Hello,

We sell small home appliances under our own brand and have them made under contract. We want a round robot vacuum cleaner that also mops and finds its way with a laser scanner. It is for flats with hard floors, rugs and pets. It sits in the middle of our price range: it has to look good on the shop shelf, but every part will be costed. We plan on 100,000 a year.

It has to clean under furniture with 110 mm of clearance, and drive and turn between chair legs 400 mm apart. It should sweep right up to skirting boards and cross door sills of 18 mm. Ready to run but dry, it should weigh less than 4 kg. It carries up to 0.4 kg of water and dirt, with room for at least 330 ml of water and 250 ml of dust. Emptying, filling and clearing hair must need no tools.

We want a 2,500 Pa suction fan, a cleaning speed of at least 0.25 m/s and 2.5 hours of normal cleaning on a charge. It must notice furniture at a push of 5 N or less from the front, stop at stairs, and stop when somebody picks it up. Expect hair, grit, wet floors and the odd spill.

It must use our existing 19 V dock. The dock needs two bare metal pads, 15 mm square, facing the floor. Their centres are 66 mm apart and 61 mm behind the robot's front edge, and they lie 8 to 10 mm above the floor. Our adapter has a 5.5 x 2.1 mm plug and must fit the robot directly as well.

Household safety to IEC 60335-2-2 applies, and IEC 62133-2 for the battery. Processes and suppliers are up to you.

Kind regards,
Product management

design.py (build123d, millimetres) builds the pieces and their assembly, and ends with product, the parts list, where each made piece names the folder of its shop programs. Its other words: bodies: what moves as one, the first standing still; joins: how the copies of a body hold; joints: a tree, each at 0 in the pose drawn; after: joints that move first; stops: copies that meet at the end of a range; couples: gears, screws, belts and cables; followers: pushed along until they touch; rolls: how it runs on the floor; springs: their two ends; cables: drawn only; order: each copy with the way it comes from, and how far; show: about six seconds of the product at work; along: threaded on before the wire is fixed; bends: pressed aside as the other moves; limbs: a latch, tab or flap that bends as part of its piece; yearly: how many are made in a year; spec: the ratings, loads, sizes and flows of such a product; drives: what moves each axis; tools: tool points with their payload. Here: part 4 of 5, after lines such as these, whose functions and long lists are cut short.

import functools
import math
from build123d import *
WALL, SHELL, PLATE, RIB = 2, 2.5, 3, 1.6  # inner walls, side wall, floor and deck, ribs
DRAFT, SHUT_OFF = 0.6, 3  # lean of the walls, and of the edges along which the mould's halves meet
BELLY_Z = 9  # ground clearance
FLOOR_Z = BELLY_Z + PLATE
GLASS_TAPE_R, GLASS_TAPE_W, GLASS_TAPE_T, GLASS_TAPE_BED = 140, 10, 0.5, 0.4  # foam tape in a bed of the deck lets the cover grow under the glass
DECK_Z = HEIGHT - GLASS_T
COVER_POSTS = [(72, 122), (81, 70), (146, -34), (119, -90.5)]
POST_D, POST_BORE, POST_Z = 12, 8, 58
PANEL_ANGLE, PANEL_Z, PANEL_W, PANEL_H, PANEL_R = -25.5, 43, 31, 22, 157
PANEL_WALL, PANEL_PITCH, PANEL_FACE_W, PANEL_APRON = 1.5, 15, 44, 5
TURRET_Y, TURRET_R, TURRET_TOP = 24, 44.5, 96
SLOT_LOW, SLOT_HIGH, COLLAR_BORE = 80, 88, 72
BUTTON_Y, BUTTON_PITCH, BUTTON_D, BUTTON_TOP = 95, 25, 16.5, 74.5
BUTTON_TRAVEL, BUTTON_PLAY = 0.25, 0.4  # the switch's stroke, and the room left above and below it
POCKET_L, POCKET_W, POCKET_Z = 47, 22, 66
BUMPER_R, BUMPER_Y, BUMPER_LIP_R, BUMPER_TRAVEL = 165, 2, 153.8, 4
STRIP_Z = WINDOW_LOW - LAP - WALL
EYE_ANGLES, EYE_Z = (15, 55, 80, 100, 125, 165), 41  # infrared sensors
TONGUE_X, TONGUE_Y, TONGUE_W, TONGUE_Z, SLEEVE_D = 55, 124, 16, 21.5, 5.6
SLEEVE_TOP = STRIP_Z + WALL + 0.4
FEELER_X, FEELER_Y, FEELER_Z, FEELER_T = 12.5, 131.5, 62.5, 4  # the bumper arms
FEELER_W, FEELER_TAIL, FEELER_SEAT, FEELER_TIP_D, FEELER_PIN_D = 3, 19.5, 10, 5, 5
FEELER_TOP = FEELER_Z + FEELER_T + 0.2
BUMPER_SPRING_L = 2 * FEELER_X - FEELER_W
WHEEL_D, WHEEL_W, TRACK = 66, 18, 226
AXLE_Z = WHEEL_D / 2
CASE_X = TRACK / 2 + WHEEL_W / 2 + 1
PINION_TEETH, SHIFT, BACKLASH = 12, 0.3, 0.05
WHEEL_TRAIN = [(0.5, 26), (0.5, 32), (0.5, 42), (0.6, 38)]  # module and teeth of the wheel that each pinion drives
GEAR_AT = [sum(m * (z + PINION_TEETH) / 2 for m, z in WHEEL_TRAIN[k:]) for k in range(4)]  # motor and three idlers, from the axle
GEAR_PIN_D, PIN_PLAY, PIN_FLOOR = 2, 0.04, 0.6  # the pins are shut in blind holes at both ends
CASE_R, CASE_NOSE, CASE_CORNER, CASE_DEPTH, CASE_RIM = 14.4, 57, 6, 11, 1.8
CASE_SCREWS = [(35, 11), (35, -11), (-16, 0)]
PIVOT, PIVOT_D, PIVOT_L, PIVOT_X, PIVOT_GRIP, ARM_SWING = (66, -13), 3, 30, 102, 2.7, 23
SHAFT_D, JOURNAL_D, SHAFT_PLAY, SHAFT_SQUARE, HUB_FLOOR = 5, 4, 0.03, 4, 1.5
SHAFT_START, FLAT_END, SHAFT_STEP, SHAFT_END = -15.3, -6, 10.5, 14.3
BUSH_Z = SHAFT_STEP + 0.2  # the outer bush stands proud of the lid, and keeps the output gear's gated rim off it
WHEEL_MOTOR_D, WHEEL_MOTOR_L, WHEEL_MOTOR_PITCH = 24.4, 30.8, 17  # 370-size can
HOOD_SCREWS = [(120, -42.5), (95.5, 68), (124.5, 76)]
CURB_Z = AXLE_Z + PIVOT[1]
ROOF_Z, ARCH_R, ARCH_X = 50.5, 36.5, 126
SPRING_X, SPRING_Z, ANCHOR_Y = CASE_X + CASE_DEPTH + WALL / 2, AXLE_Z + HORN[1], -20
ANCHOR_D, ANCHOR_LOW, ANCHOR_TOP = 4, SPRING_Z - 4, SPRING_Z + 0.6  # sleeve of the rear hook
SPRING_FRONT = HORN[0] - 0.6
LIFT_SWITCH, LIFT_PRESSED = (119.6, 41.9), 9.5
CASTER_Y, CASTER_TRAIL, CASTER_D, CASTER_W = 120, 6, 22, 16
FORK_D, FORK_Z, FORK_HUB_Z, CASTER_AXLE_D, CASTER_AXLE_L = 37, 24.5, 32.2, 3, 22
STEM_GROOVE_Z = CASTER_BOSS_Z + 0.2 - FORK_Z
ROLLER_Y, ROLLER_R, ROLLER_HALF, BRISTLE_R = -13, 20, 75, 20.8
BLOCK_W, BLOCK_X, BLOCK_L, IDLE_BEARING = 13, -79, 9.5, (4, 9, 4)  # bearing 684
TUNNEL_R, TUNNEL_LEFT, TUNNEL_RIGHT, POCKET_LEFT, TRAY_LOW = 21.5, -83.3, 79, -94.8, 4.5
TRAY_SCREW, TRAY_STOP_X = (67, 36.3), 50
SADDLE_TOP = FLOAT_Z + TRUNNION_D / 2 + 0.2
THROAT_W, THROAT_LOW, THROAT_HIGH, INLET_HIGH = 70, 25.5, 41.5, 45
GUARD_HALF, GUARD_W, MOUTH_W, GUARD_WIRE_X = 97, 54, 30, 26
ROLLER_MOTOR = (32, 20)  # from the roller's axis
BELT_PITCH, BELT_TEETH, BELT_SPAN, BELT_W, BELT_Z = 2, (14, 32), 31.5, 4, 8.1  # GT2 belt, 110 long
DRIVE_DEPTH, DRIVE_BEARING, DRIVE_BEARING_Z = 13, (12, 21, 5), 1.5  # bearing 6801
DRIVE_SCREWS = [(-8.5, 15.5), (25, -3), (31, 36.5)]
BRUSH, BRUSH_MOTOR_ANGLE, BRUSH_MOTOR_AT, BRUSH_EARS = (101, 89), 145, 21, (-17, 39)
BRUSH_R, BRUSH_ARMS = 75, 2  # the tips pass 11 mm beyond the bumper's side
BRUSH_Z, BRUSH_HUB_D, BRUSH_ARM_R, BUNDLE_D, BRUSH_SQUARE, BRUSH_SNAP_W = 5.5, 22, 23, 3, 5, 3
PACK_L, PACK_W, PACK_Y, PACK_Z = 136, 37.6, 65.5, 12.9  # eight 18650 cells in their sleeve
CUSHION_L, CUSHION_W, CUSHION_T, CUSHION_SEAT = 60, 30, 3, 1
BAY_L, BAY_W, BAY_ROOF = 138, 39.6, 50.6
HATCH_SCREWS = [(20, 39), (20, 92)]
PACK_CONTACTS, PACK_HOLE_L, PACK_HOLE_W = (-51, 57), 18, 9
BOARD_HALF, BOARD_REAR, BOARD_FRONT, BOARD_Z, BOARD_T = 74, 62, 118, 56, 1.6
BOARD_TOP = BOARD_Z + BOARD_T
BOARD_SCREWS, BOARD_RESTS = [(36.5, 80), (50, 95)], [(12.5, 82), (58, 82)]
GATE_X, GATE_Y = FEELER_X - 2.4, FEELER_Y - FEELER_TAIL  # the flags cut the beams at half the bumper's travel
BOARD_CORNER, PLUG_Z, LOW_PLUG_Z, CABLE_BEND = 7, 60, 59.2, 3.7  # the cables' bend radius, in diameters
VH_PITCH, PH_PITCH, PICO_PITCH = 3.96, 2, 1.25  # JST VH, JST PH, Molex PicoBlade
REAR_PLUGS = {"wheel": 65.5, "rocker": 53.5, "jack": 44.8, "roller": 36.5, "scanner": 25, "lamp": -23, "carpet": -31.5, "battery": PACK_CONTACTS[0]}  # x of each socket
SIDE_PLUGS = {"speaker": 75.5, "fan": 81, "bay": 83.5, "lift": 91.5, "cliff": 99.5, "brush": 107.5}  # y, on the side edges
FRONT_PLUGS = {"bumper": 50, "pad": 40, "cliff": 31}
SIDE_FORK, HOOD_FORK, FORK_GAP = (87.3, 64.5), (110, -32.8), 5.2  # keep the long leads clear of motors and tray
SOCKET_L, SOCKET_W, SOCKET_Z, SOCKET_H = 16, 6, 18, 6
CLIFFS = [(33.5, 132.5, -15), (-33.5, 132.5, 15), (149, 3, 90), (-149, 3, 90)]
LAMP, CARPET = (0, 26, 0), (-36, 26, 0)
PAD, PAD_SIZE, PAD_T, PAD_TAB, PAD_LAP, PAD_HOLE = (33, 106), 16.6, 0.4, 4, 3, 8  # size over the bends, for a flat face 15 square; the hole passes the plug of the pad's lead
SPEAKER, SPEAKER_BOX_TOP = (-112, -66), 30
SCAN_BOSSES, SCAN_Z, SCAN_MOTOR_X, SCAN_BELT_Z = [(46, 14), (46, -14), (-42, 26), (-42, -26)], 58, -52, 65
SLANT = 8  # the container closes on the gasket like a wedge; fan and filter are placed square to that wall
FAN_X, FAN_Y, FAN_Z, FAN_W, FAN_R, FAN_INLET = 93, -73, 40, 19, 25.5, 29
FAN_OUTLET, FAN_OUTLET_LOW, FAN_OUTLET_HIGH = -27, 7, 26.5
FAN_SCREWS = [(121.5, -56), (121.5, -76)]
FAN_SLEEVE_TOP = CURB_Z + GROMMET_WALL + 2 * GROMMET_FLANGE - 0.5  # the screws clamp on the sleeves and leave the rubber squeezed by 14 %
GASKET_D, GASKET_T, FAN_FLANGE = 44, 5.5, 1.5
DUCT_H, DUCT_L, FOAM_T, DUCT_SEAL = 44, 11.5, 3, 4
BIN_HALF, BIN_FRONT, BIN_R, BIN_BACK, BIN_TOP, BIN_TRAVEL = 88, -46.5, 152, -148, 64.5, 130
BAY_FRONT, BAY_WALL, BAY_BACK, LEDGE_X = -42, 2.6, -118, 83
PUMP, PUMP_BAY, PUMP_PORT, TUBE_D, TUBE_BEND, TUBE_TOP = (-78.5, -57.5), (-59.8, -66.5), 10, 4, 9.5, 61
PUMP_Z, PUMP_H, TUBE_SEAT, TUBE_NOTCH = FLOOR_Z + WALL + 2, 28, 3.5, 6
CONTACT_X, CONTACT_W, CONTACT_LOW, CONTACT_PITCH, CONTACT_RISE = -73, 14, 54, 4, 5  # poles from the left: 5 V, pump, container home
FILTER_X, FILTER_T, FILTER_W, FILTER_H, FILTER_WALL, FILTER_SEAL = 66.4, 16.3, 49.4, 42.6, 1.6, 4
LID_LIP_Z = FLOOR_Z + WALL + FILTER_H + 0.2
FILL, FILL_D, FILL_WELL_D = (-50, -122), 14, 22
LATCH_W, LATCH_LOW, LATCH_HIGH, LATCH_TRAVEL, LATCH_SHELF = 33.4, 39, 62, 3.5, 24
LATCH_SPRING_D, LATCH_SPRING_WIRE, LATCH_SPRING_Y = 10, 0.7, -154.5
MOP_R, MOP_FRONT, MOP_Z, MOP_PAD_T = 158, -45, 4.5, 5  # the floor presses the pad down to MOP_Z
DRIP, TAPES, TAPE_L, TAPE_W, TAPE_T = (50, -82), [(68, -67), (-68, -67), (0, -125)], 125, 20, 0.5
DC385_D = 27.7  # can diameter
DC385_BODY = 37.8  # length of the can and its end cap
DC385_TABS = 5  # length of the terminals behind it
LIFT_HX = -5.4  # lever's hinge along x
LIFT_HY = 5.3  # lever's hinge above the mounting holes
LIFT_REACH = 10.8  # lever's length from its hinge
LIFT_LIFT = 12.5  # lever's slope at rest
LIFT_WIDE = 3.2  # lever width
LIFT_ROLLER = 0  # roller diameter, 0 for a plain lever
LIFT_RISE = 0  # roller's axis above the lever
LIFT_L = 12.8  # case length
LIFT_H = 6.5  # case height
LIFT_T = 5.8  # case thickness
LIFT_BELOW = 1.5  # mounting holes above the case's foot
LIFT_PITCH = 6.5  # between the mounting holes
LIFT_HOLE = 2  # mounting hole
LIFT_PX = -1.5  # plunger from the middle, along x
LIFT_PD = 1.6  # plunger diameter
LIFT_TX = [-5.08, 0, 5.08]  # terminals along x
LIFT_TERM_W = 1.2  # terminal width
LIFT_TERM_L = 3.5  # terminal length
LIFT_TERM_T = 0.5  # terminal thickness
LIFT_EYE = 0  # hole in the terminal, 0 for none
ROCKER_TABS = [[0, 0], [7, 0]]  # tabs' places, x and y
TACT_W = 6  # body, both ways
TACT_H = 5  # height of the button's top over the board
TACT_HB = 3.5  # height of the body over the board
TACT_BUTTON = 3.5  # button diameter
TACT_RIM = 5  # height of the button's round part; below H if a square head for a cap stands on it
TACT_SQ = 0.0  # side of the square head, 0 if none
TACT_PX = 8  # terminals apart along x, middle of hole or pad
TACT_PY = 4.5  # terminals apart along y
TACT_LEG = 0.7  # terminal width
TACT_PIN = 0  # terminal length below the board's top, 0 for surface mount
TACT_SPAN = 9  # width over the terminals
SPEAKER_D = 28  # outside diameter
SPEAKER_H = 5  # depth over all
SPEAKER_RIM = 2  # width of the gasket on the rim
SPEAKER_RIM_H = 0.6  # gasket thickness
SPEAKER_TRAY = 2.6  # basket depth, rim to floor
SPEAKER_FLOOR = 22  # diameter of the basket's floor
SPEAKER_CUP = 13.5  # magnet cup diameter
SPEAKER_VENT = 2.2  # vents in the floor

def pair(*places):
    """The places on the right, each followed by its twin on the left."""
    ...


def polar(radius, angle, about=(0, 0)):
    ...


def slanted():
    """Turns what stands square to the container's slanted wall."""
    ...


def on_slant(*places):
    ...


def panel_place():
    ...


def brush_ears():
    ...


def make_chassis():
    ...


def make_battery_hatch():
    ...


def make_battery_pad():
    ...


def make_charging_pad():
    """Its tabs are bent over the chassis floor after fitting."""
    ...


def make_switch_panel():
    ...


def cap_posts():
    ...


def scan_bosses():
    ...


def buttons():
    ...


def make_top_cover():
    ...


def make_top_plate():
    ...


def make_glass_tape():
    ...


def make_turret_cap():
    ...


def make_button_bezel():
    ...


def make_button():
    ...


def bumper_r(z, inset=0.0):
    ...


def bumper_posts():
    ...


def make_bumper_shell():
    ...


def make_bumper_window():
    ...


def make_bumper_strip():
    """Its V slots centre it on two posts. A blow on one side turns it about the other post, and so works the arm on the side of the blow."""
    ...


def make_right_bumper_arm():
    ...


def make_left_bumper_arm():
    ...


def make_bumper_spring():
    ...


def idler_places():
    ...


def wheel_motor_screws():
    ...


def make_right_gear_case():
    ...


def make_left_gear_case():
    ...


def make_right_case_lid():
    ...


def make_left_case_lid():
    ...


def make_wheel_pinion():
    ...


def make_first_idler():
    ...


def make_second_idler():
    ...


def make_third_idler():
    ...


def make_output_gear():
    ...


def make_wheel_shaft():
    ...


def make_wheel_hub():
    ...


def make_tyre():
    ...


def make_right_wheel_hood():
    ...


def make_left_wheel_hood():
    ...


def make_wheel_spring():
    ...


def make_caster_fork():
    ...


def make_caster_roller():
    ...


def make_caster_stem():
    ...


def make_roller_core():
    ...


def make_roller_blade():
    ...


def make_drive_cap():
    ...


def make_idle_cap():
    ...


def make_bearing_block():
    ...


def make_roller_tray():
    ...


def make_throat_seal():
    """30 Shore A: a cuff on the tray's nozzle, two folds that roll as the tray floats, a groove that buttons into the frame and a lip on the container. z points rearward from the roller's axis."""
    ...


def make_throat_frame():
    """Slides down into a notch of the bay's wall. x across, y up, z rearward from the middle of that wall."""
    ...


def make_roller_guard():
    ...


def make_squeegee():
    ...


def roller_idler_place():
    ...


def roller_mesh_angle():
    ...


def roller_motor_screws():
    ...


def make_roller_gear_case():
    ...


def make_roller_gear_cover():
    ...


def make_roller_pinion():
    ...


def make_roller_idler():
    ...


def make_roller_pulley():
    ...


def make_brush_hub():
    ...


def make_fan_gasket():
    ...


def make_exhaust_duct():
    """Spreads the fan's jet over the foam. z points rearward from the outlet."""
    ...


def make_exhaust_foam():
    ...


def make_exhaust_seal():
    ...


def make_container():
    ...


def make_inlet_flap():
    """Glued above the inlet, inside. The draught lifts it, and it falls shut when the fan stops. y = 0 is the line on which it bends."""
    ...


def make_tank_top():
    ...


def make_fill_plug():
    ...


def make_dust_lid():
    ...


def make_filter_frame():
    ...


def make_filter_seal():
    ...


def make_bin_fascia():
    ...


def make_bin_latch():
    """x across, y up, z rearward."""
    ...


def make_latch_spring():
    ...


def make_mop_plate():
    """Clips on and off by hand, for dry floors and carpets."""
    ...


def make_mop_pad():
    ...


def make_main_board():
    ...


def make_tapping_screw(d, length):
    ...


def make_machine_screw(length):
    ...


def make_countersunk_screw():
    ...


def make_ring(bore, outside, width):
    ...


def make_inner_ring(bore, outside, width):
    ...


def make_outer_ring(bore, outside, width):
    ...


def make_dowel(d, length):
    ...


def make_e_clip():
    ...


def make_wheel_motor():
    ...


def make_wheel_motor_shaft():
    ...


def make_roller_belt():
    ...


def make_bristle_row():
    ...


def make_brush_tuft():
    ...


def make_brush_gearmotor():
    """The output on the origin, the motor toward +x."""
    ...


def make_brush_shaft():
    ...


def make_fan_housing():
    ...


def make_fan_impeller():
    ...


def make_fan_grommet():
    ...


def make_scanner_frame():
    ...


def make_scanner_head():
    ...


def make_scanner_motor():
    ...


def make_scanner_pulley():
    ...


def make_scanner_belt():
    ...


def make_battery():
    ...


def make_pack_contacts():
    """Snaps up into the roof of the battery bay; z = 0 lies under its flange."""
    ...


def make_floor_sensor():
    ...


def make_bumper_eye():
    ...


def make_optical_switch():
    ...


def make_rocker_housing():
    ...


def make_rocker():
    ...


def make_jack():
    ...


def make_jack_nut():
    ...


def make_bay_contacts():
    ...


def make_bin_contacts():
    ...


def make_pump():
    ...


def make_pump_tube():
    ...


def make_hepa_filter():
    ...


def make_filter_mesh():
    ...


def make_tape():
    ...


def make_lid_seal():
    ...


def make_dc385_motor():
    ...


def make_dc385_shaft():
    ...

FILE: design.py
def make_lift_case():
    top = LIFT_H - LIFT_BELOW
    with BuildPart() as case:
        with Locations((0, top - LIFT_H / 2, LIFT_T / 2)):
            Box(LIFT_L, LIFT_H, LIFT_T)
        chamfer(case.edges().filter_by(Axis.Z), 0.4)
        with Locations((-LIFT_PITCH / 2, 0, LIFT_T / 2), (LIFT_PITCH / 2, 0, LIFT_T / 2)):
            Cylinder(LIFT_HOLE / 2, LIFT_T, mode=Mode.SUBTRACT)
        with Locations((LIFT_PX, top - 1.4, LIFT_T / 2)):
            Box(LIFT_PD + 0.9, 2.8, LIFT_PD + 0.1, mode=Mode.SUBTRACT)  # the plunger's guide
        with Locations((LIFT_HX, LIFT_HY, LIFT_T / 2)):
            Cylinder(0.65, LIFT_WIDE + 0.2, mode=Mode.SUBTRACT)  # groove for the lever's hinge
        with BuildSketch(Plane.XY.offset(LIFT_T - 1.2)):
            with Locations((0, top - LIFT_H / 2)):
                Rectangle(LIFT_L, LIFT_H)
                Rectangle(LIFT_L - 0.4, LIFT_H - 0.4, mode=Mode.SUBTRACT)
        extrude(amount=0.15, mode=Mode.SUBTRACT)  # joint of case and cover
    return case.part


def make_lift_lever():
    under = (LIFT_PX - LIFT_HX) * math.tan(math.radians(LIFT_LIFT)) + LIFT_HY  # the lever's height over the plunger
    foot = LIFT_H - LIFT_BELOW - 1
    with BuildPart() as lever:
        with Locations(Location((LIFT_HX, LIFT_HY, LIFT_T / 2), (0, 0, LIFT_LIFT))):
            Cylinder(0.6, LIFT_WIDE)  # rolled end, the hinge
            with Locations((LIFT_REACH / 2, 0, 0)):
                Box(LIFT_REACH, 0.3, LIFT_WIDE)
            if LIFT_ROLLER:
                with Locations((LIFT_REACH, LIFT_RISE / 2 + 0.3, LIFT_WIDE / 2 - 0.15), (LIFT_REACH, LIFT_RISE / 2 + 0.3, 0.15 - LIFT_WIDE / 2)):
                    Box(2, LIFT_RISE + 0.9, 0.3)  # ears
                with Locations((LIFT_REACH, LIFT_RISE, 0)):
                    Cylinder(LIFT_ROLLER / 2, LIFT_WIDE - 0.6)
                    Cylinder(0.6, LIFT_WIDE + 0.4)
        with Locations(Location((LIFT_PX, (under - 0.1 + foot) / 2, LIFT_T / 2), (90, 0, 0))):
            Cylinder(LIFT_PD / 2, under - 0.1 - foot)  # the plunger, which follows the lever
    return lever.part


def make_lift_terminals():
    with BuildPart() as tabs:
        with Locations(*[(x, -LIFT_BELOW - LIFT_TERM_L / 2, LIFT_T / 2) for x in LIFT_TX]):
            Box(LIFT_TERM_T, LIFT_TERM_L, LIFT_TERM_W)
        if LIFT_EYE:
            with Locations(*[Location((x, -LIFT_BELOW - LIFT_TERM_L + 2.2, LIFT_T / 2), (0, 90, 0)) for x in LIFT_TX]):
                Cylinder(LIFT_EYE / 2, 2, mode=Mode.SUBTRACT)
    return tabs.part


def make_tact_body():
    side, pin = TACT_W / 2, TACT_PX / 2
    leg = [(side - 0.3, 1), (side - 0.3, 1.3), (side + 0.7, 1.3), (side + 0.7, 0.3), (TACT_SPAN / 2, 0.3), (TACT_SPAN / 2, 0), (side + 0.4, 0), (side + 0.4, 1)]
    if TACT_PIN:  # kinked, so that it holds in the board until it is soldered
        leg = [(side - 0.3, 1), (side - 0.3, 1.3), (pin + 0.15, 1.3), (pin + 0.15, 0), (TACT_SPAN / 2, -1), (pin + 0.15, -2), (pin + 0.1, -TACT_PIN),
               (pin - 0.1, -TACT_PIN), (pin - 0.15, -2), (TACT_SPAN / 2 - 0.3, -1), (pin - 0.15, 0), (pin - 0.15, 1)]
    with BuildPart() as body:
        with Locations((0, 0, (TACT_HB - 0.4) / 2)):
            Box(TACT_W, TACT_W, TACT_HB - 0.4)
        with Locations((0, 0, TACT_HB - 0.2)):
            Box(TACT_W - 0.3, TACT_W - 0.3, 0.4)  # the steel cover
        with Locations(*[(s * 0.38 * TACT_W, t * 0.38 * TACT_W, TACT_HB + 0.1) for s in (-1, 1) for t in (-1, 1)]):
            Cylinder(0.07 * TACT_W, 0.2)  # the pegs that rivet it on
        with Locations((0, 0, TACT_HB)):
            Cylinder(TACT_BUTTON / 2 + 0.1, 2.6, mode=Mode.SUBTRACT)
        for y in (-TACT_PY / 2, TACT_PY / 2):
            with BuildSketch(Plane.XZ.offset(y)):
                with BuildLine():
                    Polyline(*leg, close=True)
                make_face()
                mirror(about=Plane.YZ)
            extrude(amount=TACT_LEG / 2, both=True)
    return body.part


def make_tact_button():
    with BuildPart() as button:
        with Locations((0, 0, TACT_HB - 0.8)):
            Cylinder(TACT_BUTTON / 2, TACT_RIM - TACT_HB + 0.8, align=(Align.CENTER, Align.CENTER, Align.MIN))
        chamfer(button.faces().sort_by(Axis.Z)[-1].edges(), 0.15)
        if TACT_SQ:
            with Locations((0, 0, (TACT_RIM + TACT_H) / 2)):
                Box(TACT_SQ, TACT_SQ, TACT_H - TACT_RIM)  # a cap presses onto it
    return button.part


def make_speaker_basket():
    a, b, g = SPEAKER_D / 2 - SPEAKER_RIM - 0.8, SPEAKER_FLOOR / 2, -SPEAKER_RIM_H
    with BuildPart() as basket:
        with BuildSketch(Plane.XZ):  # 0.5 mm sheet, pressed to a tray with a flat rim
            with BuildLine():
                Polyline((0, -SPEAKER_TRAY), (b, -SPEAKER_TRAY), (a, g), (SPEAKER_D / 2, g), (SPEAKER_D / 2, g - 0.5), (a + 0.5, g - 0.5), (b + 0.4, -SPEAKER_TRAY - 0.5), (0, -SPEAKER_TRAY - 0.5), close=True)
            make_face()
        revolve(axis=Axis.Z)
        with PolarLocations((SPEAKER_CUP + SPEAKER_FLOOR) / 4, 6):
            Cylinder(SPEAKER_VENT / 2, 100, mode=Mode.SUBTRACT)
        with Locations((0, 0, -SPEAKER_H)):
            Cylinder(SPEAKER_CUP / 2, SPEAKER_H - SPEAKER_TRAY, align=(Align.CENTER, Align.CENTER, Align.MIN))  # the magnet in its cup
        fillet(basket.edges().group_by(Axis.Z)[0], 0.5)
    return basket.part


def make_speaker_cone():
    a, g, c = SPEAKER_D / 2 - SPEAKER_RIM, -SPEAKER_RIM_H, SPEAKER_CUP * 0.36
    roll, low = 0.07 * SPEAKER_D, -SPEAKER_TRAY + 0.6
    with BuildPart() as cone:
        with BuildSketch(Plane.XZ):  # rim, roll, cone and dome: one curve drawn twice, 0.25 mm apart
            with BuildLine():
                for up in (0, 0.25):
                    Line((a - 0.02, g + up), (a - 0.8, g + up))
                    ThreePointArc((a - 0.8, g + up), (a - 0.8 - roll / 2, g + up + 0.1 * roll), (a - 0.8 - roll, g + up))
                    Line((a - 0.8 - roll, g + up), (c, low + up))
                    ThreePointArc((c, low + up), (c / 2, low + up + 0.19 * c), (0, low + up + 0.25 * c))
                Line((a - 0.02, g), (a - 0.02, g + 0.25))
                Line((0, low + 0.25 * c), (0, low + 0.25 * c + 0.25))
            make_face()
        revolve(axis=Axis.Z)
    return cone.part


def make_speaker_gasket():
    with BuildPart() as gasket:
        Cylinder(SPEAKER_D / 2, SPEAKER_RIM_H, align=(Align.CENTER, Align.CENTER, Align.MAX))
        Cylinder(SPEAKER_D / 2 - SPEAKER_RIM, SPEAKER_RIM_H, align=(Align.CENTER, Align.CENTER, Align.MAX), mode=Mode.SUBTRACT)
    return gasket.part


def make_speaker_terminals():
    wide = (SPEAKER_FLOOR - SPEAKER_CUP) / 2 - 0.6
    with BuildPart() as terminals:
        with Locations((0, -(SPEAKER_FLOOR + SPEAKER_CUP) / 4, -SPEAKER_TRAY - 0.5)):
            Box(SPEAKER_CUP * 0.38, wide, 0.6, align=(Align.CENTER, Align.CENTER, Align.MAX))
        with Locations((-SPEAKER_CUP * 0.1, -(SPEAKER_FLOOR + SPEAKER_CUP) / 4, -SPEAKER_TRAY - 1.1), (SPEAKER_CUP * 0.1, -(SPEAKER_FLOOR + SPEAKER_CUP) / 4, -SPEAKER_TRAY - 1.1)):
            Cylinder(min(wide, SPEAKER_CUP * 0.2) * 0.4, 0.2, align=(Align.CENTER, Align.CENTER, Align.MAX))  # solder
    return terminals.part

# ---------------------------------------------------------------- places

SIDES = (1, -1)  # right, left
HOME, UPTURNED = Location(), Rot(180, 0, 0)
BUMPER, ROLLER, SCANNER, CASTER = Pos(0, BUMPER_Y, 0), Pos(0, ROLLER_Y, ROLLER_R), Pos(0, TURRET_Y, 0), Pos(0, CASTER_Y, 0)


def outward(side, x, y, z):
    return Location(Plane((side * x, y, z), x_dir=(0, 1, 0), z_dir=(side, 0, 0)))


def rearward(x, y, z):
    return Location(Plane((x, y, z), x_dir=(1, 0, 0), z_dir=(0, -1, 0)))


def on_arm(side, place=(0, 0), out=0.0):
    return outward(side, CASE_X + out, place[0], AXLE_Z + place[1])


def on_drive(place=(0, 0), out=0.0, turn=0.0):
    return outward(1, TUNNEL_RIGHT + out, ROLLER_Y + place[0], ROLLER_R + place[1]) * Rot(0, 0, turn)


def on_brush(side, angle):
    return Pos(side * BRUSH[0], BRUSH[1], 0) * Rot(0, 0, 90 + side * (angle - 90))


def on_hood(side):
    return Pos(side * LIFT_SWITCH[0], LIFT_SWITCH[1], ROOF_Z + LIFT_T / 2) * Rot(0, 90 - 90 * side, 0) * Pos(0, 0, -LIFT_T / 2)


def on_socket(place):
    return Location((place[0], place[1], SOCKET_Z), place[2])


def from_above(places, z):
    return [Pos(x, y, z) for x, y in places]


def from_below(places, z):
    return [Pos(x, y, z) * UPTURNED for x, y in places]


PARKED = math.degrees(math.atan2(BRUSH[1], BRUSH[0])) + 90
FAN = slanted() * outward(1, FAN_X, FAN_Y, FAN_Z)
EXHAUST = slanted() * rearward(FAN_X + FAN_W / 2, FAN_Y + FAN_OUTLET, FAN_Z + (FAN_OUTLET_LOW + FAN_OUTLET_HIGH) / 2)
FILTER = slanted() * outward(1, FILTER_X, FAN_Y, FLOOR_Z + WALL + 0.18) * Rot(DRAFT, 0, 0) * Pos(0, FILTER_H / 2, 0)
FLAP = rearward(0, BIN_FRONT - WALL, BIN_TOP) * Rot(-DRAFT, 0, 0) * Pos(0, INLET_HIGH + 1 - BIN_TOP, 0)
IDLE_BEARING_PLACE = outward(-1, -BLOCK_X + 0.5, ROLLER_Y, ROLLER_R)
POWER_SWITCH = panel_place() * Pos(PANEL_PITCH / 2, 0, PANEL_R) * Rot(0, 0, 90)
ROLLER_MOTOR_PLACE, SPEAKER_PLACE = on_drive(ROLLER_MOTOR, 0, roller_mesh_angle() + 90), Pos(*SPEAKER, FLOOR_Z) * UPTURNED

if __name__ == "__main__":
    screw_29, screw_22, screw_m25 = make_tapping_screw(2.9, 9.5), make_tapping_screw(2.2, 6.5), make_machine_screw(5)
    tongue_washer, wide_washer, small_washer = make_ring(3.2, 12, 1), make_ring(3.2, 9, 0.8), make_ring(2.7, 6, 0.5)
    pad, floor_sensor, eye, button, gate = make_charging_pad(), make_floor_sensor(), make_bumper_eye(), make_button(), make_optical_switch()
    tact, plunger, hatch_screw, grommet, tape = make_tact_body(), make_tact_button(), make_countersunk_screw(), make_fan_grommet(), make_tape()
    wheel_motor, wheel_rotor, wheel_pinion, output_gear = make_wheel_motor(), make_wheel_motor_shaft(), make_wheel_pinion(), make_output_gear()
    first_idler, second_idler, third_idler = make_first_idler(), make_second_idler(), make_third_idler()
    wheel_shaft, hub, tyre, wheel_spring = make_wheel_shaft(), make_wheel_hub(), make_tyre(), make_wheel_spring()
    lift_switch, lift_lever, lift_terminals = make_lift_case(), make_lift_lever(), make_lift_terminals()
    gearmotor, brush_shaft, brush_hub, tuft = make_brush_gearmotor(), make_brush_shaft(), make_brush_hub(), make_brush_tuft()
    blade, bristles = make_roller_blade(), make_bristle_row()
    assembly = Compound(children=[
        HOME * make_chassis(),  # Chassis-1
        HOME * make_top_cover(),  # Top cover-1
        Pos(0, 0, DECK_Z - GLASS_TAPE_BED) * make_glass_tape(),  # Glass tape-1
        Pos(0, 0, DECK_Z) * make_top_plate(),  # Top plate-1
        SCANNER * make_turret_cap(),  # Turret cap-1
        HOME * make_button_bezel(),  # Button bezel-1
        *[place * button for place in from_above(buttons(), 0)],  # Button
        *[place * screw_29 for place in from_below(pair(*COVER_POSTS), POST_Z - WALL)],  # Cover screw
        *[place * make_tapping_screw(2.2, 9.5) for place in from_below(cap_posts(), SLOT_LOW - WALL)],  # Cap screw
        *[place * screw_22 for place in from_below([(0, BUTTON_Y)], POCKET_Z - WALL)],  # Bezel screw
        panel_place() * make_switch_panel(),  # Switch panel-1
        POWER_SWITCH * make_rocker_housing(),  # Power switch-1
        POWER_SWITCH * make_rocker(),  # Power switch rocker-1
        panel_place() * Pos(-PANEL_PITCH / 2, 0, PANEL_R) * make_jack(),  # Charging jack-1
        panel_place() * Pos(-PANEL_PITCH / 2, 0, PANEL_R - PANEL_WALL - 4) * make_jack_nut(),  # Jack nut-1
        BUMPER * make_bumper_shell(),  # Bumper shell-1
        BUMPER * make_bumper_window(),  # Bumper window-1
        BUMPER * make_bumper_strip(),  # Bumper strip-1
        *[BUMPER * place * make_tapping_screw(2.2, 9.5) for place in from_below(bumper_posts(), STRIP_Z)],  # Bumper screw
        *[BUMPER * Rot(0, 0, angle) * outward(1, bumper_r(EYE_Z + 4, 2.23), 0, EYE_Z) * eye for angle in EYE_ANGLES],  # Obstacle sensor
        *[place * tongue_washer for place in from_above(pair((TONGUE_X, TONGUE_Y)), SLEEVE_TOP)],  # Tongue washer
        *[place * screw_29 for place in from_above(pair((TONGUE_X, TONGUE_Y)), SLEEVE_TOP + 1)],  # Tongue screw
        Pos(FEELER_X, FEELER_Y, FEELER_Z) * make_right_bumper_arm(),  # Right bumper arm-1
        Pos(-FEELER_X, FEELER_Y, FEELER_Z) * make_left_bumper_arm(),  # Left bumper arm-1
        *[place * small_washer for place in from_above(pair((FEELER_X, FEELER_Y)), FEELER_TOP)],  # Arm washer
        *[place * screw_22 for place in from_above(pair((FEELER_X, FEELER_Y)), FEELER_TOP + 0.5)],  # Arm screw
        outward(1, -BUMPER_SPRING_L / 2, FEELER_Y - FEELER_SEAT, FEELER_Z + FEELER_T / 2) * make_bumper_spring(),  # Bumper spring-1
        on_arm(1) * make_right_gear_case(),  # Right gear case-1
        on_arm(-1) * make_left_gear_case(),  # Left gear case-1
        on_arm(1) * make_right_case_lid(),  # Right case lid-1
        on_arm(-1) * make_left_case_lid(),  # Left case lid-1
        *[on_arm(side, place, CASE_DEPTH + WALL) * screw_22 for side in SIDES for place in CASE_SCREWS],  # Case screw
        *[on_arm(side, (GEAR_AT[0], 0)) * wheel_motor for side in SIDES],  # Wheel motor
        *[on_arm(side, (GEAR_AT[0], 0)) * wheel_rotor for side in SIDES],  # Wheel motor shaft
        *[on_arm(side, place, WALL) * screw_m25 for side in SIDES for place in wheel_motor_screws()],  # Wheel motor screw
        *[on_arm(side, (GEAR_AT[0], 0)) * wheel_pinion for side in SIDES],  # Wheel pinion
        *[on_arm(side, (GEAR_AT[1], 0)) * first_idler for side in SIDES],  # First idler
        *[on_arm(side, (GEAR_AT[2], 0)) * second_idler for side in SIDES],  # Second idler
        *[on_arm(side, (GEAR_AT[3], 0)) * third_idler for side in SIDES],  # Third idler
        *[on_arm(side, place, PIN_FLOOR) * make_dowel(GEAR_PIN_D, 12) for side in SIDES for place in idler_places()],  # Idler pin
        *[on_arm(side) * output_gear for side in SIDES],  # Output gear
        *[on_arm(side) * wheel_shaft for side in SIDES],  # Wheel shaft
        *[on_arm(side, out=-3) * make_ring(SHAFT_D + 0.02, 9.04, 5) for side in SIDES],  # Inner bush
        *[on_arm(side, out=BUSH_Z) * make_ring(JOURNAL_D + 0.02, 8.04, 4) for side in SIDES],  # Outer bush
        *[on_arm(side) * hub for side in SIDES],  # Wheel hub
        *[on_arm(side) * tyre for side in SIDES],  # Tyre
        *[on_arm(side, out=SHAFT_START - HUB_FLOOR) * UPTURNED * make_machine_screw(6) for side in SIDES],  # Wheel screw
        *[on_arm(side, PIVOT, PIVOT_X - CASE_X) * make_dowel(PIVOT_D, PIVOT_L) for side in SIDES],  # Pivot pin
        HOME * make_right_wheel_hood(),  # Right wheel hood-1
        HOME * make_left_wheel_hood(),  # Left wheel hood-1
        *[place * screw_29 for place in from_above(pair(*HOOD_SCREWS), CURB_Z + WALL)],  # Hood screw
        *[place * small_washer for place in from_above(pair((SPRING_X, ANCHOR_Y)), ANCHOR_TOP)],  # Anchor washer
        *[place * make_tapping_screw(2.2, 9.5) for place in from_above(pair((SPRING_X, ANCHOR_Y)), ANCHOR_TOP + 0.5)],  # Anchor screw
        *[rearward(side * SPRING_X, SPRING_FRONT, SPRING_Z) * wheel_spring for side in SIDES],  # Wheel spring
        *[on_hood(side) * lift_switch for side in SIDES],  # Lift switch
        *[on_hood(side) * lift_lever for side in SIDES],  # Lift switch lever
        *[on_hood(side) * lift_terminals for side in SIDES],  # Lift switch terminals
        CASTER * make_caster_fork(),  # Caster fork-1
        CASTER * Pos(0, 0, FORK_Z) * make_caster_stem(),  # Caster stem-1
        CASTER * Pos(0, 0, FORK_HUB_Z) * make_ring(4.3, 9, 0.8),  # Caster washer-1
        CASTER * Pos(0, 0, FORK_Z + STEM_GROOVE_Z + 0.05) * make_e_clip(),  # Caster clip-1
        CASTER * outward(1, 0, -CASTER_TRAIL, CASTER_D / 2) * make_caster_roller(),  # Caster roller-1
        CASTER * outward(1, -CASTER_AXLE_L / 2, -CASTER_TRAIL, CASTER_D / 2) * make_dowel(CASTER_AXLE_D, CASTER_AXLE_L),  # Caster axle-1
        Pos(0, ROLLER_Y, 0) * make_roller_tray(),  # Roller tray-1
        *[place * wide_washer for place in from_above(pair(TRAY_SCREW), SADDLE_TOP)],  # Tray washer
        *[place * make_tapping_screw(2.9, 8) for place in from_above(pair(TRAY_SCREW), SADDLE_TOP + 0.8)],  # Tray screw
        rearward(0, ROLLER_Y, 0) * make_throat_seal(),  # Throat seal-1
        rearward(0, BAY_FRONT - BAY_WALL / 2, 0) * make_throat_frame(),  # Throat frame-1
        Pos(0, ROLLER_Y, 0) * make_roller_guard(),  # Roller guard-1
        Pos(0, ROLLER_Y - MOUTH_W / 2, 0) * make_squeegee(),  # Squeegee-1
        *[rearward(side * GUARD_WIRE_X, ROLLER_Y + MOUTH_W / 2 + 6, TRAY_LOW - WALL + 0.53) * make_dowel(1, MOUTH_W + 12) for side in SIDES],  # Guard wire
        on_drive() * make_roller_gear_case(),  # Roller gear case-1
        on_drive() * make_roller_gear_cover(),  # Roller gear cover-1
        *[on_drive(place, DRIVE_DEPTH + WALL) * screw_22 for place in DRIVE_SCREWS],  # Drive cover screw
        ROLLER_MOTOR_PLACE * make_dc385_motor(),  # Roller motor-1
        on_drive(ROLLER_MOTOR) * make_dc385_shaft(),  # Roller motor shaft-1
        *[on_drive(place, WALL) * screw_m25 for place in roller_motor_screws()],  # Roller motor screw

        on_drive(ROLLER_MOTOR, 0, roller_mesh_angle()) * make_roller_pinion(),  # Roller pinion-1
        on_drive(roller_idler_place(), 0, roller_mesh_angle()) * make_roller_idler(),  # Roller idler-1
        on_drive(roller_idler_place(), PIN_FLOOR) * make_dowel(GEAR_PIN_D, 14),  # Roller idler pin-1
        on_drive(out=BELT_Z) * make_roller_belt(),  # Roller belt-1
        on_drive() * make_roller_pulley(),  # Roller pulley-1
        on_drive(out=DRIVE_BEARING_Z) * make_inner_ring(*DRIVE_BEARING),  # Drive bearing inner-1
        on_drive(out=DRIVE_BEARING_Z) * make_outer_ring(*DRIVE_BEARING),  # Drive bearing outer-1
        ROLLER * make_roller_core(),  # Roller core-1
        *[ROLLER * Rot(angle, 0, 0) * blade for angle in (0, 180)],  # Roller blade
        *[ROLLER * Rot(angle, 0, 0) * bristles for angle in (90, 270)],  # Bristle row
        outward(1, ROLLER_HALF, ROLLER_Y, ROLLER_R) * make_drive_cap(),  # Drive cap-1
        outward(-1, ROLLER_HALF, ROLLER_Y, ROLLER_R) * make_idle_cap(),  # Idle cap-1
        outward(-1, ROLLER_HALF - 3, ROLLER_Y, ROLLER_R) * make_dowel(IDLE_BEARING[0], 12),  # Roller pin-1
        IDLE_BEARING_PLACE * make_inner_ring(*IDLE_BEARING),  # Idle bearing inner-1
        IDLE_BEARING_PLACE * make_outer_ring(*IDLE_BEARING),  # Idle bearing outer-1
        outward(-1, -BLOCK_X, ROLLER_Y, ROLLER_R) * Rot(0, 0, 180) * make_bearing_block(),  # Bearing block-1
        *[on_brush(side, BRUSH_MOTOR_ANGLE) * gearmotor for side in SIDES],  # Brush gearmotor
        *[place * screw_29 for place in from_above(brush_ears(), CURB_Z + WALL)],  # Gearmotor screw
        *[on_brush(side, PARKED) * brush_shaft for side in SIDES],  # Brush shaft
        *[on_brush(side, PARKED) * brush_hub for side in SIDES],  # Brush hub
        *[on_brush(side, PARKED + 360 / BRUSH_ARMS * k) * tuft for side in SIDES for k in range(BRUSH_ARMS)],  # Brush tuft
        FAN * make_fan_housing(),  # Fan housing-1
        FAN * make_fan_impeller(),  # Fan impeller-1
        FAN * Pos(0, 0, -FAN_FLANGE - GASKET_T) * make_fan_gasket(),  # Fan gasket-1
        *[place * grommet for place in from_above(on_slant(*FAN_SCREWS), CURB_Z)],  # Fan grommet
        *[place * wide_washer for place in from_above(on_slant(*FAN_SCREWS), FAN_SLEEVE_TOP)],  # Fan washer
        *[place * make_tapping_screw(2.2, 9.5) for place in from_above(on_slant(*FAN_SCREWS), FAN_SLEEVE_TOP + 0.8)],  # Fan screw
        EXHAUST * make_exhaust_duct(),  # Exhaust duct-1
        EXHAUST * Pos(0, 0, DUCT_L - FOAM_T) * make_exhaust_foam(),  # Exhaust foam-1
        EXHAUST * Pos(0, 0, DUCT_L) * make_exhaust_seal(),  # Exhaust seal-1
        SCANNER * make_scanner_frame(),  # Scanner frame-1
        SCANNER * make_scanner_head(),  # Scanner head-1
        SCANNER * Pos(0, 0, SCAN_Z + WALL + 1) * make_inner_ring(25, 37, 7),  # Scanner bearing inner-1
        SCANNER * Pos(0, 0, SCAN_Z + WALL + 1) * make_outer_ring(25, 37, 7),  # Scanner bearing outer-1
        SCANNER * Pos(SCAN_MOTOR_X, 0, SCAN_Z) * make_scanner_motor(),  # Scanner motor-1
        SCANNER * Pos(SCAN_MOTOR_X, 0, SCAN_Z) * make_scanner_pulley(),  # Scanner pulley-1
        SCANNER * Pos(0, 0, SCAN_BELT_Z) * make_scanner_belt(),  # Scanner belt-1
        *[place * screw_29 for place in from_below(scan_bosses(), SCAN_Z)],  # Scanner screw
        Pos(0, PACK_Y, PACK_Z) * make_battery(),  # Battery-1
        Pos(*PACK_CONTACTS, BAY_ROOF) * make_pack_contacts(),  # Battery contacts-1
        Pos(0, PACK_Y, FLOOR_Z - CUSHION_SEAT) * make_battery_pad(),  # Battery pad-1
        HOME * make_battery_hatch(),  # Battery hatch-1
        *[place * hatch_screw for place in from_below(pair(*HATCH_SCREWS), BELLY_Z)],  # Hatch screw
        Pos(0, 0, BOARD_Z) * make_main_board(),  # Main board-1
        *[place * make_tapping_screw(2.2, 6) for place in from_above(pair(*BOARD_SCREWS), BOARD_TOP)],  # Board screw
        *[place * tact for place in from_above(buttons(), BOARD_TOP)],  # Push switch
        *[place * plunger for place in from_above(buttons(), BOARD_TOP)],  # Push switch plunger
        *[place * gate for place in from_above(pair((GATE_X, GATE_Y)), BOARD_TOP)],  # Optical switch
        *[place * pad for place in from_above(pair(PAD), BELLY_Z - PAD_T)],  # Charging pad
        *[on_socket(place) * floor_sensor for place in CLIFFS],  # Cliff sensor
        on_socket(CARPET) * floor_sensor,  # Carpet sensor-1
        on_socket(LAMP) * floor_sensor,  # Floor lamp-1
        SPEAKER_PLACE * make_speaker_basket(),  # Speaker basket-1
        SPEAKER_PLACE * make_speaker_cone(),  # Speaker cone-1
        SPEAKER_PLACE * make_speaker_gasket(),  # Speaker gasket-1
        SPEAKER_PLACE * make_speaker_terminals(),  # Speaker terminals-1
        Pos(CONTACT_X, BAY_FRONT - BAY_WALL / 2, CONTACT_LOW) * make_bay_contacts(),  # Bay contacts-1
        HOME * make_container(),  # Container-1
        FLAP * make_inlet_flap(),  # Inlet flap-1
        HOME * make_tank_top(),  # Tank top-1
        Pos(*FILL, BIN_TOP) * make_fill_plug(),  # Fill plug-1
        HOME * make_dust_lid(),  # Dust lid-1
        Pos(0, 0, LID_LIP_Z + 0.2) * make_lid_seal(),  # Lid seal-1
        FILTER * make_filter_frame(),  # Filter frame-1
        FILTER * Pos(0, 0, 1.5) * make_filter_mesh(),  # Filter mesh-1
        FILTER * Pos(0, 0, 2) * make_hepa_filter(),  # HEPA filter-1
        FILTER * Pos(0, 0, FILTER_T) * make_filter_seal(),  # Filter seal-1
        Pos(*PUMP, PUMP_Z) * make_pump(),  # Water pump-1
        Pos(PUMP[0] + PUMP_PORT, PUMP[1], 0) * make_pump_tube(),  # Pump tube-1
        Pos(CONTACT_X, BIN_FRONT - WALL / 2 - 0.05, CONTACT_LOW) * make_bin_contacts(),  # Bin contacts-1
        HOME * make_bin_fascia(),  # Bin fascia-1
        rearward(0, 0, 0) * make_bin_latch(),  # Bin latch-1
        Pos(0, LATCH_SPRING_Y, LATCH_SHELF) * make_latch_spring(),  # Latch spring-1
        HOME * make_mop_plate(),  # Mop plate-1
        *[place * tape for place in from_above(TAPES, MOP_PAD_T + TAPE_T)],  # Hook tape
        *[place * tape for place in from_above(TAPES, MOP_PAD_T)],  # Loop tape
        HOME * make_mop_pad(),  # Mop pad-1
    ])


# ---------------------------------------------------------------- product

X, Y, Z, LEFT, BACK, DOWN = [1, 0, 0], [0, 1, 0], [0, 0, 1], [-1, 0, 0], [0, -1, 0], [0, 0, -1]
BLACK, GLOSS, SATIN, IVORY, SMOKE = "#1d1d1f plastic", "#0c0c0d plastic", "#2c2c2e plastic", "#ebe7dc plastic", "clear"
HANDS = {1: "right", 2: "left"}
RADIAL = [*polar(1, PANEL_ANGLE), 0]
TO_FAN, FROM_FAN, DOWNSTREAM = ([*polar(1, SLANT + angle), 0] for angle in (0, 180, 270))
SCANNER_UNIT = "laser distance scanner 360 deg, 5 V 1.5 W, with 300-size motor, round belt and 6805 bearing"
FAN_UNIT = "brushless motor 14.4 V 35 W with driver and centrifugal suction fan, 28000 rpm, 2500 Pa, with inlet grille"
WHEEL_MOTOR_UNIT = "brushed DC motor 370, 12 V, 6000 rpm, with knurled shaft and eight-pole Hall encoder"
ROLLER_MOTOR_UNIT = "small brushed DC motor 385, 12 V, 9500 rpm, with knurled shaft"
BRUSH_UNIT = "side brush gear motor 12 V 1.5 W, 160 rpm, 50 to 1, with necked 5 mm square shaft"
LIFT_UNIT = "subminiature microswitch with lever, 13 x 6, 3 A, PCB"
SPEAKER_UNIT = "small loudspeaker 28 x 5, 8 ohm, 0.5 W"
SPEAKER_PARTS = [f"Speaker {part}-1" for part in ("basket", "cone", "gasket", "terminals")]
ROCKER_UNIT = "rectangular rocker switch 21 x 15, cut-out 19.2 x 13, 1-pole, 10 A"
TACT_UNIT = "tactile switch 6 x 6 x 5, surface mount, 1.6 N"


def copies(name, *numbers):
    return [f"{name}-{k}" for k in numbers]


def every(name, count):
    return copies(name, *range(1, count + 1))


def of_side(name, k, each):
    return copies(name, *range((k - 1) * each + 1, k * each + 1))


def handed(name, k):
    return f"{HANDS[k].capitalize()} {name}-1"


def sign(k):
    return SIDES[k - 1]


def made(material, finish, *names, **more):
    return {name: {"folder": name.lower().replace(" ", "_"), "material": material, "finish": finish, **more} for name in names}


def standard(size, *names, **more):
    return {name: {"bought": size, **more} for name in names}


def unit(size, material, finish, grams, **more):
    return {"bought": size, "material": material, "finish": finish, "grams": grams, **more}


def tapped(depth, *places):
    return [{"male": False, "d": 2.5, "pitch": 0.45, "from": [x, y, 0], "to": [x, y, -depth]} for x, y in places]


def put(names, way=None, travel=60, **more):
    step = {"put": [names] if isinstance(names, str) else names, **more}
    return {**step, "from": way, "travel": travel} if way else step


def group(name, *steps):
    return {"group": name, "steps": list(steps)}


def hinge(name, on, at, axis, **more):
    return {"name": name, "type": "hinge", "on": on, "moves": name, "at": list(at), "axis": axis, **more}


def slide(name, on, at, axis, travel, **more):
    return {"name": name, "type": "slide", "on": on, "moves": name, "at": list(at), "axis": axis, "range": [0, travel], **more}


def wheel_bodies(k):
    hand = HANDS[k]
    return {
        f"{hand} arm": [handed("gear case", k), handed("case lid", k), *of_side("Case screw", k, 3), *of_side("Idler pin", k, 3), *of_side("Wheel motor screw", k, 2),
                        *[f"{name}-{k}" for name in ("Wheel motor", "Inner bush", "Outer bush")]],
        f"{hand} wheel": [f"{name}-{k}" for name in ("Wheel shaft", "Output gear", "Wheel hub", "Tyre", "Wheel screw")],
        f"{hand} third idler": [f"Third idler-{k}"], f"{hand} second idler": [f"Second idler-{k}"], f"{hand} first idler": [f"First idler-{k}"],
        f"{hand} rotor": [f"Wheel motor shaft-{k}", f"Wheel pinion-{k}"],
        f"{hand} lift lever": [f"Lift switch lever-{k}"],
        f"{hand} brush": [f"Brush shaft-{k}", f"Brush hub-{k}", *of_side("Brush tuft", k, BRUSH_ARMS)],
        f"{hand} feeler": [handed("bumper arm", k)],
        f"{hand} button": [f"Button-{k}"], f"{hand} plunger": [f"Push switch plunger-{k}"],
    }


def side_joins(k):
    case = handed("gear case", k)
    return [[f"Inner bush-{k}", case, "press"], [f"Outer bush-{k}", handed("case lid", k), "press"],
            [f"Wheel pinion-{k}", f"Wheel motor shaft-{k}", "press"], [f"Output gear-{k}", f"Wheel shaft-{k}", "press"], [f"Tyre-{k}", f"Wheel hub-{k}", "overmould"],
            *[[f"Brush hub-{k}", tuft, "overmould"] for tuft in of_side("Brush tuft", k, BRUSH_ARMS)], [f"Brush hub-{k}", f"Brush shaft-{k}", "snap"],
            [f"Charging pad-{k}", "Chassis-1", "stake"],  # tabs bent over
            [f"Push switch-{k}", "Main board-1", "solder"], [f"Optical switch-{k}", "Main board-1", "solder"],
            [f"Roller blade-{k}", "Roller core-1", "overmould"], [f"Bristle row-{k}", "Roller core-1", "glue"], [f"Guard wire-{k}", "Roller guard-1", "glue"]]


def side_joints(k):
    hand, s = HANDS[k], sign(k)
    arm, x = f"{hand} arm", s * CASE_X
    return [hinge(arm, "frame", (x, PIVOT[0], CURB_Z), X, range=[0, ARM_SWING], lifted=True),
            hinge(f"{hand} wheel", arm, (s * TRACK / 2, 0, AXLE_Z), X),
            *[hinge(f"{hand} {name}", arm, (x, y, AXLE_Z), X) for name, y in zip(("rotor", "first idler", "second idler", "third idler"), GEAR_AT)],
            hinge(f"{hand} lift lever", "frame", (on_hood(s) * Pos(LIFT_HX, LIFT_HY, LIFT_T / 2)).position, [0, 0, -s], range=[0, LIFT_PRESSED]),
            hinge(f"{hand} brush", "frame", (s * BRUSH[0], BRUSH[1], BRUSH_Z), [0, 0, s]),
            hinge(f"{hand} feeler", "frame", (s * FEELER_X, FEELER_Y, FEELER_Z), [0, 0, -s], range=[0, 8]),
            slide(f"{hand} button", "frame", (s * BUTTON_PITCH / 2, BUTTON_Y, BUTTON_TOP), DOWN, BUTTON_TRAVEL, range=[-BUTTON_PLAY, BUTTON_TRAVEL + BUTTON_PLAY]),
            slide(f"{hand} plunger", "frame", (s * BUTTON_PITCH / 2, BUTTON_Y, BOARD_TOP + TACT_H), DOWN, BUTTON_TRAVEL, holds_by=[f"Push switch-{k}", f"Push switch plunger-{k}"])]


def wheel_couples(k):
    bodies = [f"{HANDS[k]} {name}" for name in ("rotor", "first idler", "second idler", "third idler", "wheel")]
    gears = [f"{name}-{k}" for name in ("Wheel pinion", "First idler", "Second idler", "Third idler", "Output gear")]
    return [{"follows": bodies[n], "drive": bodies[n + 1], "ratio": -WHEEL_TRAIN[n][1] / PINION_TEETH, "between": gears[n:n + 2]} for n in (3, 2, 1, 0)]


def wheel_steps(k):
    out, inward, hand = [sign(k), 0, 0], [-sign(k), 0, 0], HANDS[k]
    return [group(f"{hand} axle", put(f"Wheel shaft-{k}"), put(f"Output gear-{k}", out, 20)),
            group(f"{hand} lid", put(handed("case lid", k)), put(f"Outer bush-{k}", inward, 20)),
            group(f"{hand} tyred wheel", put(f"Wheel hub-{k}"), put(f"Tyre-{k}", in_place="poured")),
            group(f"{hand} wheel module", put(handed("gear case", k)), put(f"Inner bush-{k}", out, 20), put(f"Pivot pin-{k}", inward), put(of_side("Idler pin", k, 3), out, 20),
                  put([f"Wheel motor-{k}", f"Wheel motor shaft-{k}"], inward), put(of_side("Wheel motor screw", k, 2), out, 20), put(f"Wheel pinion-{k}", out, 20),
                  put([f"First idler-{k}", f"Third idler-{k}"], out, 20), put(f"Second idler-{k}", out, 20), put(f"@{hand} axle", out, 40), put(f"@{hand} lid", out, 20),
                  put(of_side("Case screw", k, 3), out, 20), put(f"@{hand} tyred wheel", inward), put(f"Wheel screw-{k}", inward, 20)),
            put(f"@{hand} wheel module", Z, 90), put(handed("wheel hood", k), Z), put([f"Lift switch{part}-{k}" for part in ("", " lever", " terminals")], Z, 30)]


def feeler_step(k):
    """The arm goes onto its pin swung back, clear of the bumper's lip."""
    return put(handed("bumper arm", k), Z, 20, turn={"at": [sign(k) * FEELER_X, FEELER_Y, FEELER_Z], "axis": [0, 0, -sign(k)], "angle": 18})


def brush_steps(k):
    tufts = [put(tuft, [*polar(1, 90 + sign(k) * (PARKED + 360 / BRUSH_ARMS * n - 90)), 0], 20) for n, tuft in enumerate(of_side("Brush tuft", k, BRUSH_ARMS))]
    return [group(f"{HANDS[k]} side brush", put(f"Brush hub-{k}"), *tufts), put(f"@{HANDS[k]} side brush", DOWN, 20)]


def leads(d, colours, *corners, body="frame", ends=None):
    """Cores side by side along straight runs, with their bends rounded. A corner on another body names it last. ends: the terminals, if the cores part."""
    corners, colours = [tuple(corner) for corner in corners], colours.split()
    spots = [Vector(*corner[:3]) for corner in corners]
    runs = [(b - a).normalized() for a, b in zip(spots, spots[1:])]
    ring = (d + 0.05) / 2 / math.sin(math.pi / len(colours)) if len(colours) > 1 else 0
    across = Vector(X) if abs(runs[0].Z) > 0.99 else runs[0].cross(Vector(Z)).normalized()
    marks = [(0, spots[0], runs[0], across)]
    for k, (before, after) in enumerate(zip(runs, runs[1:]), 1):
        angle = before.get_angle(after)
        trim, turned = (CABLE_BEND * d + ring) * math.tan(math.radians(angle) / 2), across.rotate(Axis((0, 0, 0), before.cross(after)), angle)
        marks += [(k, spots[k] - before * trim, before, across), (k, spots[k] + after * trim, after, turned)]
        across = turned
    marks.append((-1, spots[-1], runs[-1], across))
    cores = []
    for n, colour in enumerate(colours):
        points = [at + side.rotate(Axis((0, 0, 0), way), 360 * n / len(colours)) * ring for _, at, way, side in marks]
        if ends:
            points[-1] = Vector(ends[n])
        through = [[corners[k][3] if len(corners[k]) > 3 else body, [round(v, 2) for v in at], [round(v, 3) for v in way]] for (k, _, way, _), at in zip(marks, points)]
        cores.append({"d": d, "finish": f"{colour} rubber", "through": through})
    return cores


PAIR, SENSOR, FOUR = "red black", "red black yellow", "red black yellow white"


def side_leads(k):
    s, arm = sign(k), f"{HANDS[k]} arm"
    wheel, lift, cliff, brush, front, pad = REAR_PLUGS["wheel"], SIDE_PLUGS["lift"], SIDE_PLUGS["cliff"], SIDE_PLUGS["brush"], FRONT_PLUGS["cliff"], FRONT_PLUGS["pad"] + PH_PITCH / 2
    socket_y, socket_x = GEAR_AT[0] - 8, CASE_X - WHEEL_MOTOR_L - 7
    tabs = [(on_brush(1, BRUSH_MOTOR_ANGLE) * Pos(BRUSH_MOTOR_AT, y, CURB_Z + 27.2)).position for y in (-9, 9)]
    lift_z, lift_y, socket_top = ROOF_Z + LIFT_T / 2, LIFT_SWITCH[1] - LIFT_BELOW - LIFT_TERM_L, SOCKET_Z + SOCKET_H + 4
    runs = [
        (0.9, FOUR + " blue", (wheel, BOARD_REAR, PLUG_Z), (wheel, 47, PLUG_Z), (77, 47, 56), (75.5, 60, 40), (75.5, 60, 24), (74.5, socket_y, AXLE_Z, arm), (socket_x, socket_y, AXLE_Z, arm)),
        *[(0.8, colour, (BOARD_HALF, y, PLUG_Z), (lane, y, z), (lane, lift_y - 3.4, z), (LIFT_SWITCH[0] + x, lift_y - 3.4, z), (LIFT_SWITCH[0] + x, lift_y - 3.4, lift_z), (LIFT_SWITCH[0] + x, lift_y, lift_z))
          for colour, (y, lane, z, x) in zip(("black", "white")[::s], ((lift + PICO_PITCH, 107, PLUG_Z, LIFT_TX[0]), (lift - PICO_PITCH, 105, PLUG_Z + 1.2, LIFT_TX[2])))],  # common and normally closed
        (0.8, SENSOR, (BOARD_HALF, cliff, PLUG_Z), (108, cliff, PLUG_Z), (140, 56, PLUG_Z), (140, 14, 58), (*CLIFFS[2][:2], 48), (*CLIFFS[2][:2], socket_top)),
        *[(1, colour, (BOARD_HALF, y, PLUG_Z), (lane, y, PLUG_Z), (lane, tab.Y, tab.Z), (tab.X + 0.7, tab.Y, tab.Z))  # the left pair crosses, so that its brush turns the other way
          for colour, y, lane, tab in zip(PAIR.split(), (brush + s * PICO_PITCH / 2, brush - s * PICO_PITCH / 2), (98, 100), tabs)],
        (0.8, SENSOR, (front, BOARD_FRONT, PLUG_Z), (front, 128, PLUG_Z), (*CLIFFS[0][:2], 46), (*CLIFFS[0][:2], socket_top)),
        (1.3, PAIR.split()[k - 1], (pad, BOARD_FRONT, PLUG_Z), (pad, 126, PLUG_Z), (pad, 126, 44), (*PAD, 38), (*PAD, BELLY_Z)),  # soldered to the pad before that is fitted
    ]
    return [core for d, colours, *corners in runs for core in leads(d, colours, *[(s * x, *rest) for x, *rest in corners])]


def eye_link(a, b, colour, z):
    """One core of the pair from one sensor of the bumper to the next, inside its posts."""
    marks = [(159, a + 1.1), (156.9, a + 8), (156.9, b - 8), (159, b - 1.1)]
    return {"d": 1, "finish": f"{colour} rubber", "through": [["bumper", [*[round(v, 2) for v in polar(r, at, (0, BUMPER_Y))], z], [*[round(v, 3) for v in polar(1, at + 90)], 0]] for r, at in marks]}


def middle_leads():
    rear, front, beside, socket_top = REAR_PLUGS, FRONT_PLUGS, SIDE_PLUGS, SOCKET_Z + SOCKET_H + 4
    heavy_y, heavy_z, fork_x, fork_z, cross_y = BOARD_REAR + 9, PLUG_Z + 2, SIDE_FORK[0], PLUG_Z + 2, HOOD_FORK[1]  # heavy: in the VH plugs
    blades = [(panel_place() * Pos(PANEL_PITCH / 2 + x, y, PANEL_R - depth)).position for x, y, depth in ((-1.4, ROCKER_TABS[1][0] + 0.4, 14), (3.35, 0, 14))]
    lugs = [(panel_place() * Pos(-PANEL_PITCH / 2, 3.25, PANEL_R - depth)).position for depth in (12, 9.8)]
    tabs = [(ROLLER_MOTOR_PLACE * Pos(side * 0.33 * DC385_D, 0, -DC385_BODY - DC385_TABS)).position for side in SIDES]
    solder = [(SPEAKER_PLACE * Pos(side * SPEAKER_CUP * 0.1, -(SPEAKER_FLOOR + SPEAKER_CUP) / 4, -SPEAKER_TRAY - 1.3)).position for side in SIDES]
    fan, eye, speaker = (FAN * Pos(11, 9, FAN_W + 4.3)).position, polar(159, EYE_ANGLES[2] - 1.1, (0, BUMPER_Y)), (solder[0] + solder[1]) / 2
    link = [(CONTACT_X + n * CONTACT_PITCH, BIN_FRONT - WALL - depth, CONTACT_LOW + CONTACT_RISE) for n, depth in ((-1, 1), (-1, 5), (1, 5), (1, 1))]
    looms = [
        *[leads(1.8, colour, (x, PACK_CONTACTS[1] - 2, BAY_ROOF + 4.5), (x, PACK_CONTACTS[1] - 2, heavy_z), (x, heavy_y, heavy_z))
          for colour, x in zip(("black", "white", "red"), [rear["battery"] + n * VH_PITCH for n in (-1, 0, 1)])],
        *[leads(1.8, colour, (x, heavy_y, heavy_z), (x, 49, heavy_z), (lane, 36, heavy_z), (lane, turn, 59), (end.X, turn, 59), (end.X, end.Y, 59), end)  # push-on receptacles on the rocker
          for colour, x, lane, turn, end in zip(("red", "brown"), [rear["rocker"] + n * VH_PITCH for n in (-0.5, 0.5)], (63, 65.5), (cross_y - 1.2, cross_y + 1.2), blades)],
        *[leads(1.3, colour, (x, BOARD_REAR, PLUG_Z), (x, 49, PLUG_Z), (lane, 36, heavy_z), (lane, turn, 56), (end.X, turn, 56), (end.X, end.Y, 56), end)
          for colour, x, lane, turn, end in zip(("orange", "black"), (rear["jack"] - 1, rear["jack"] + 1), (58, 60.5), (cross_y - 1.4, cross_y + 0.2), lugs)],
        *[leads(1.3, colour, (rear["roller"] + x, BOARD_REAR, PLUG_Z), (rear["roller"] + x, 49, PLUG_Z), (31 + x, 40, 54), (22 + x, 38, 40), (22 + x, tab.Y, tab.Z, "tray"), (*tab, "tray"))
          for colour, x, tab in zip(PAIR.split(), (1.25, -1.25), tabs)],
        leads(1.1, FOUR, (BOARD_HALF, beside["fan"], PLUG_Z), (fork_x, beside["fan"], fork_z), (fork_x, 58, fork_z), (97.5, 40, 66), (97.5, -41, 66), (fan.X - 1, -41, 62), (fan.X - 1, -50, fan.Z), fan),
        leads(0.8, FOUR, (rear["scanner"], BOARD_REAR, PLUG_Z), (rear["scanner"], 57, PLUG_Z), (rear["scanner"], 48, 55),
              (16, 48, 55), (16, 4, 55), (7, 4, 55), (7, 48, 55), (-4, 48, 55), (-4, TURRET_Y + 11.5, 55)),  # with a loop, so that the top can be lifted to unplug it
        leads(0.8, PAIR, (-18, TURRET_Y, SCAN_Z - 1.2), (-18, TURRET_Y, SCAN_Z - 13.8), (SCAN_MOTOR_X + 8.2, TURRET_Y, SCAN_Z - 13.8)),
        *[leads(0.8, colours, (x, BOARD_REAR, LOW_PLUG_Z), (x, 57, LOW_PLUG_Z), (x, 49, 55), (x, 38, 55), (x, 36, 42), (*place[:2], 40), (*place[:2], socket_top))
          for colours, x, place in ((PAIR, rear["lamp"], LAMP), (SENSOR, rear["carpet"], CARPET))],
        leads(0.8, PAIR, (-BOARD_HALF, beside["speaker"], PLUG_Z), (-fork_x - 1.3, beside["speaker"], fork_z + 2), (-fork_x - 1.3, cross_y, fork_z + 2), (-98, cross_y, 58), (-118, cross_y, 58),
              (speaker.X, speaker.Y, 42), speaker, ends=solder[::-1]),
        leads(0.8, SENSOR, (-BOARD_HALF, beside["bay"], PLUG_Z), (1.1 - fork_x, beside["bay"], fork_z - 0.5), (1.1 - fork_x, -12, fork_z - 0.5), (CONTACT_X, -28, PLUG_Z), (CONTACT_X, BAY_FRONT + 0.4, PLUG_Z)),
        leads(0.8, PAIR, (PUMP[0], BIN_FRONT - WALL - 1, 59), (*PUMP, 59), (*PUMP, PUMP_Z + PUMP_H), body="bin"),
        leads(0.8, "yellow", *link, body="bin"),  # joins the outer pads, which tells the controller that the container is home
        leads(1, "red grey", (front["bumper"], BOARD_FRONT, PLUG_Z), (front["bumper"], 127, PLUG_Z), (TONGUE_X + 4, 136, EYE_Z + 0.6), (TONGUE_X - 2, 150.5, EYE_Z + 0.6, "bumper"), (*eye, EYE_Z + 0.6, "bumper"),
              ends=[(*eye, EYE_Z + rise) for rise in (0.1, 1.3)]),
        [eye_link(a, b, colour, EYE_Z - drop) for a, b in zip(EYE_ANGLES, EYE_ANGLES[1:]) for colour, drop in (("red", 2), ("grey", 0.95))],
    ]
    return [core for loom in looms for core in loom]


product = {
    "name": "Robot vacuum cleaner and mop with laser scanner",
    "yearly": 100000,
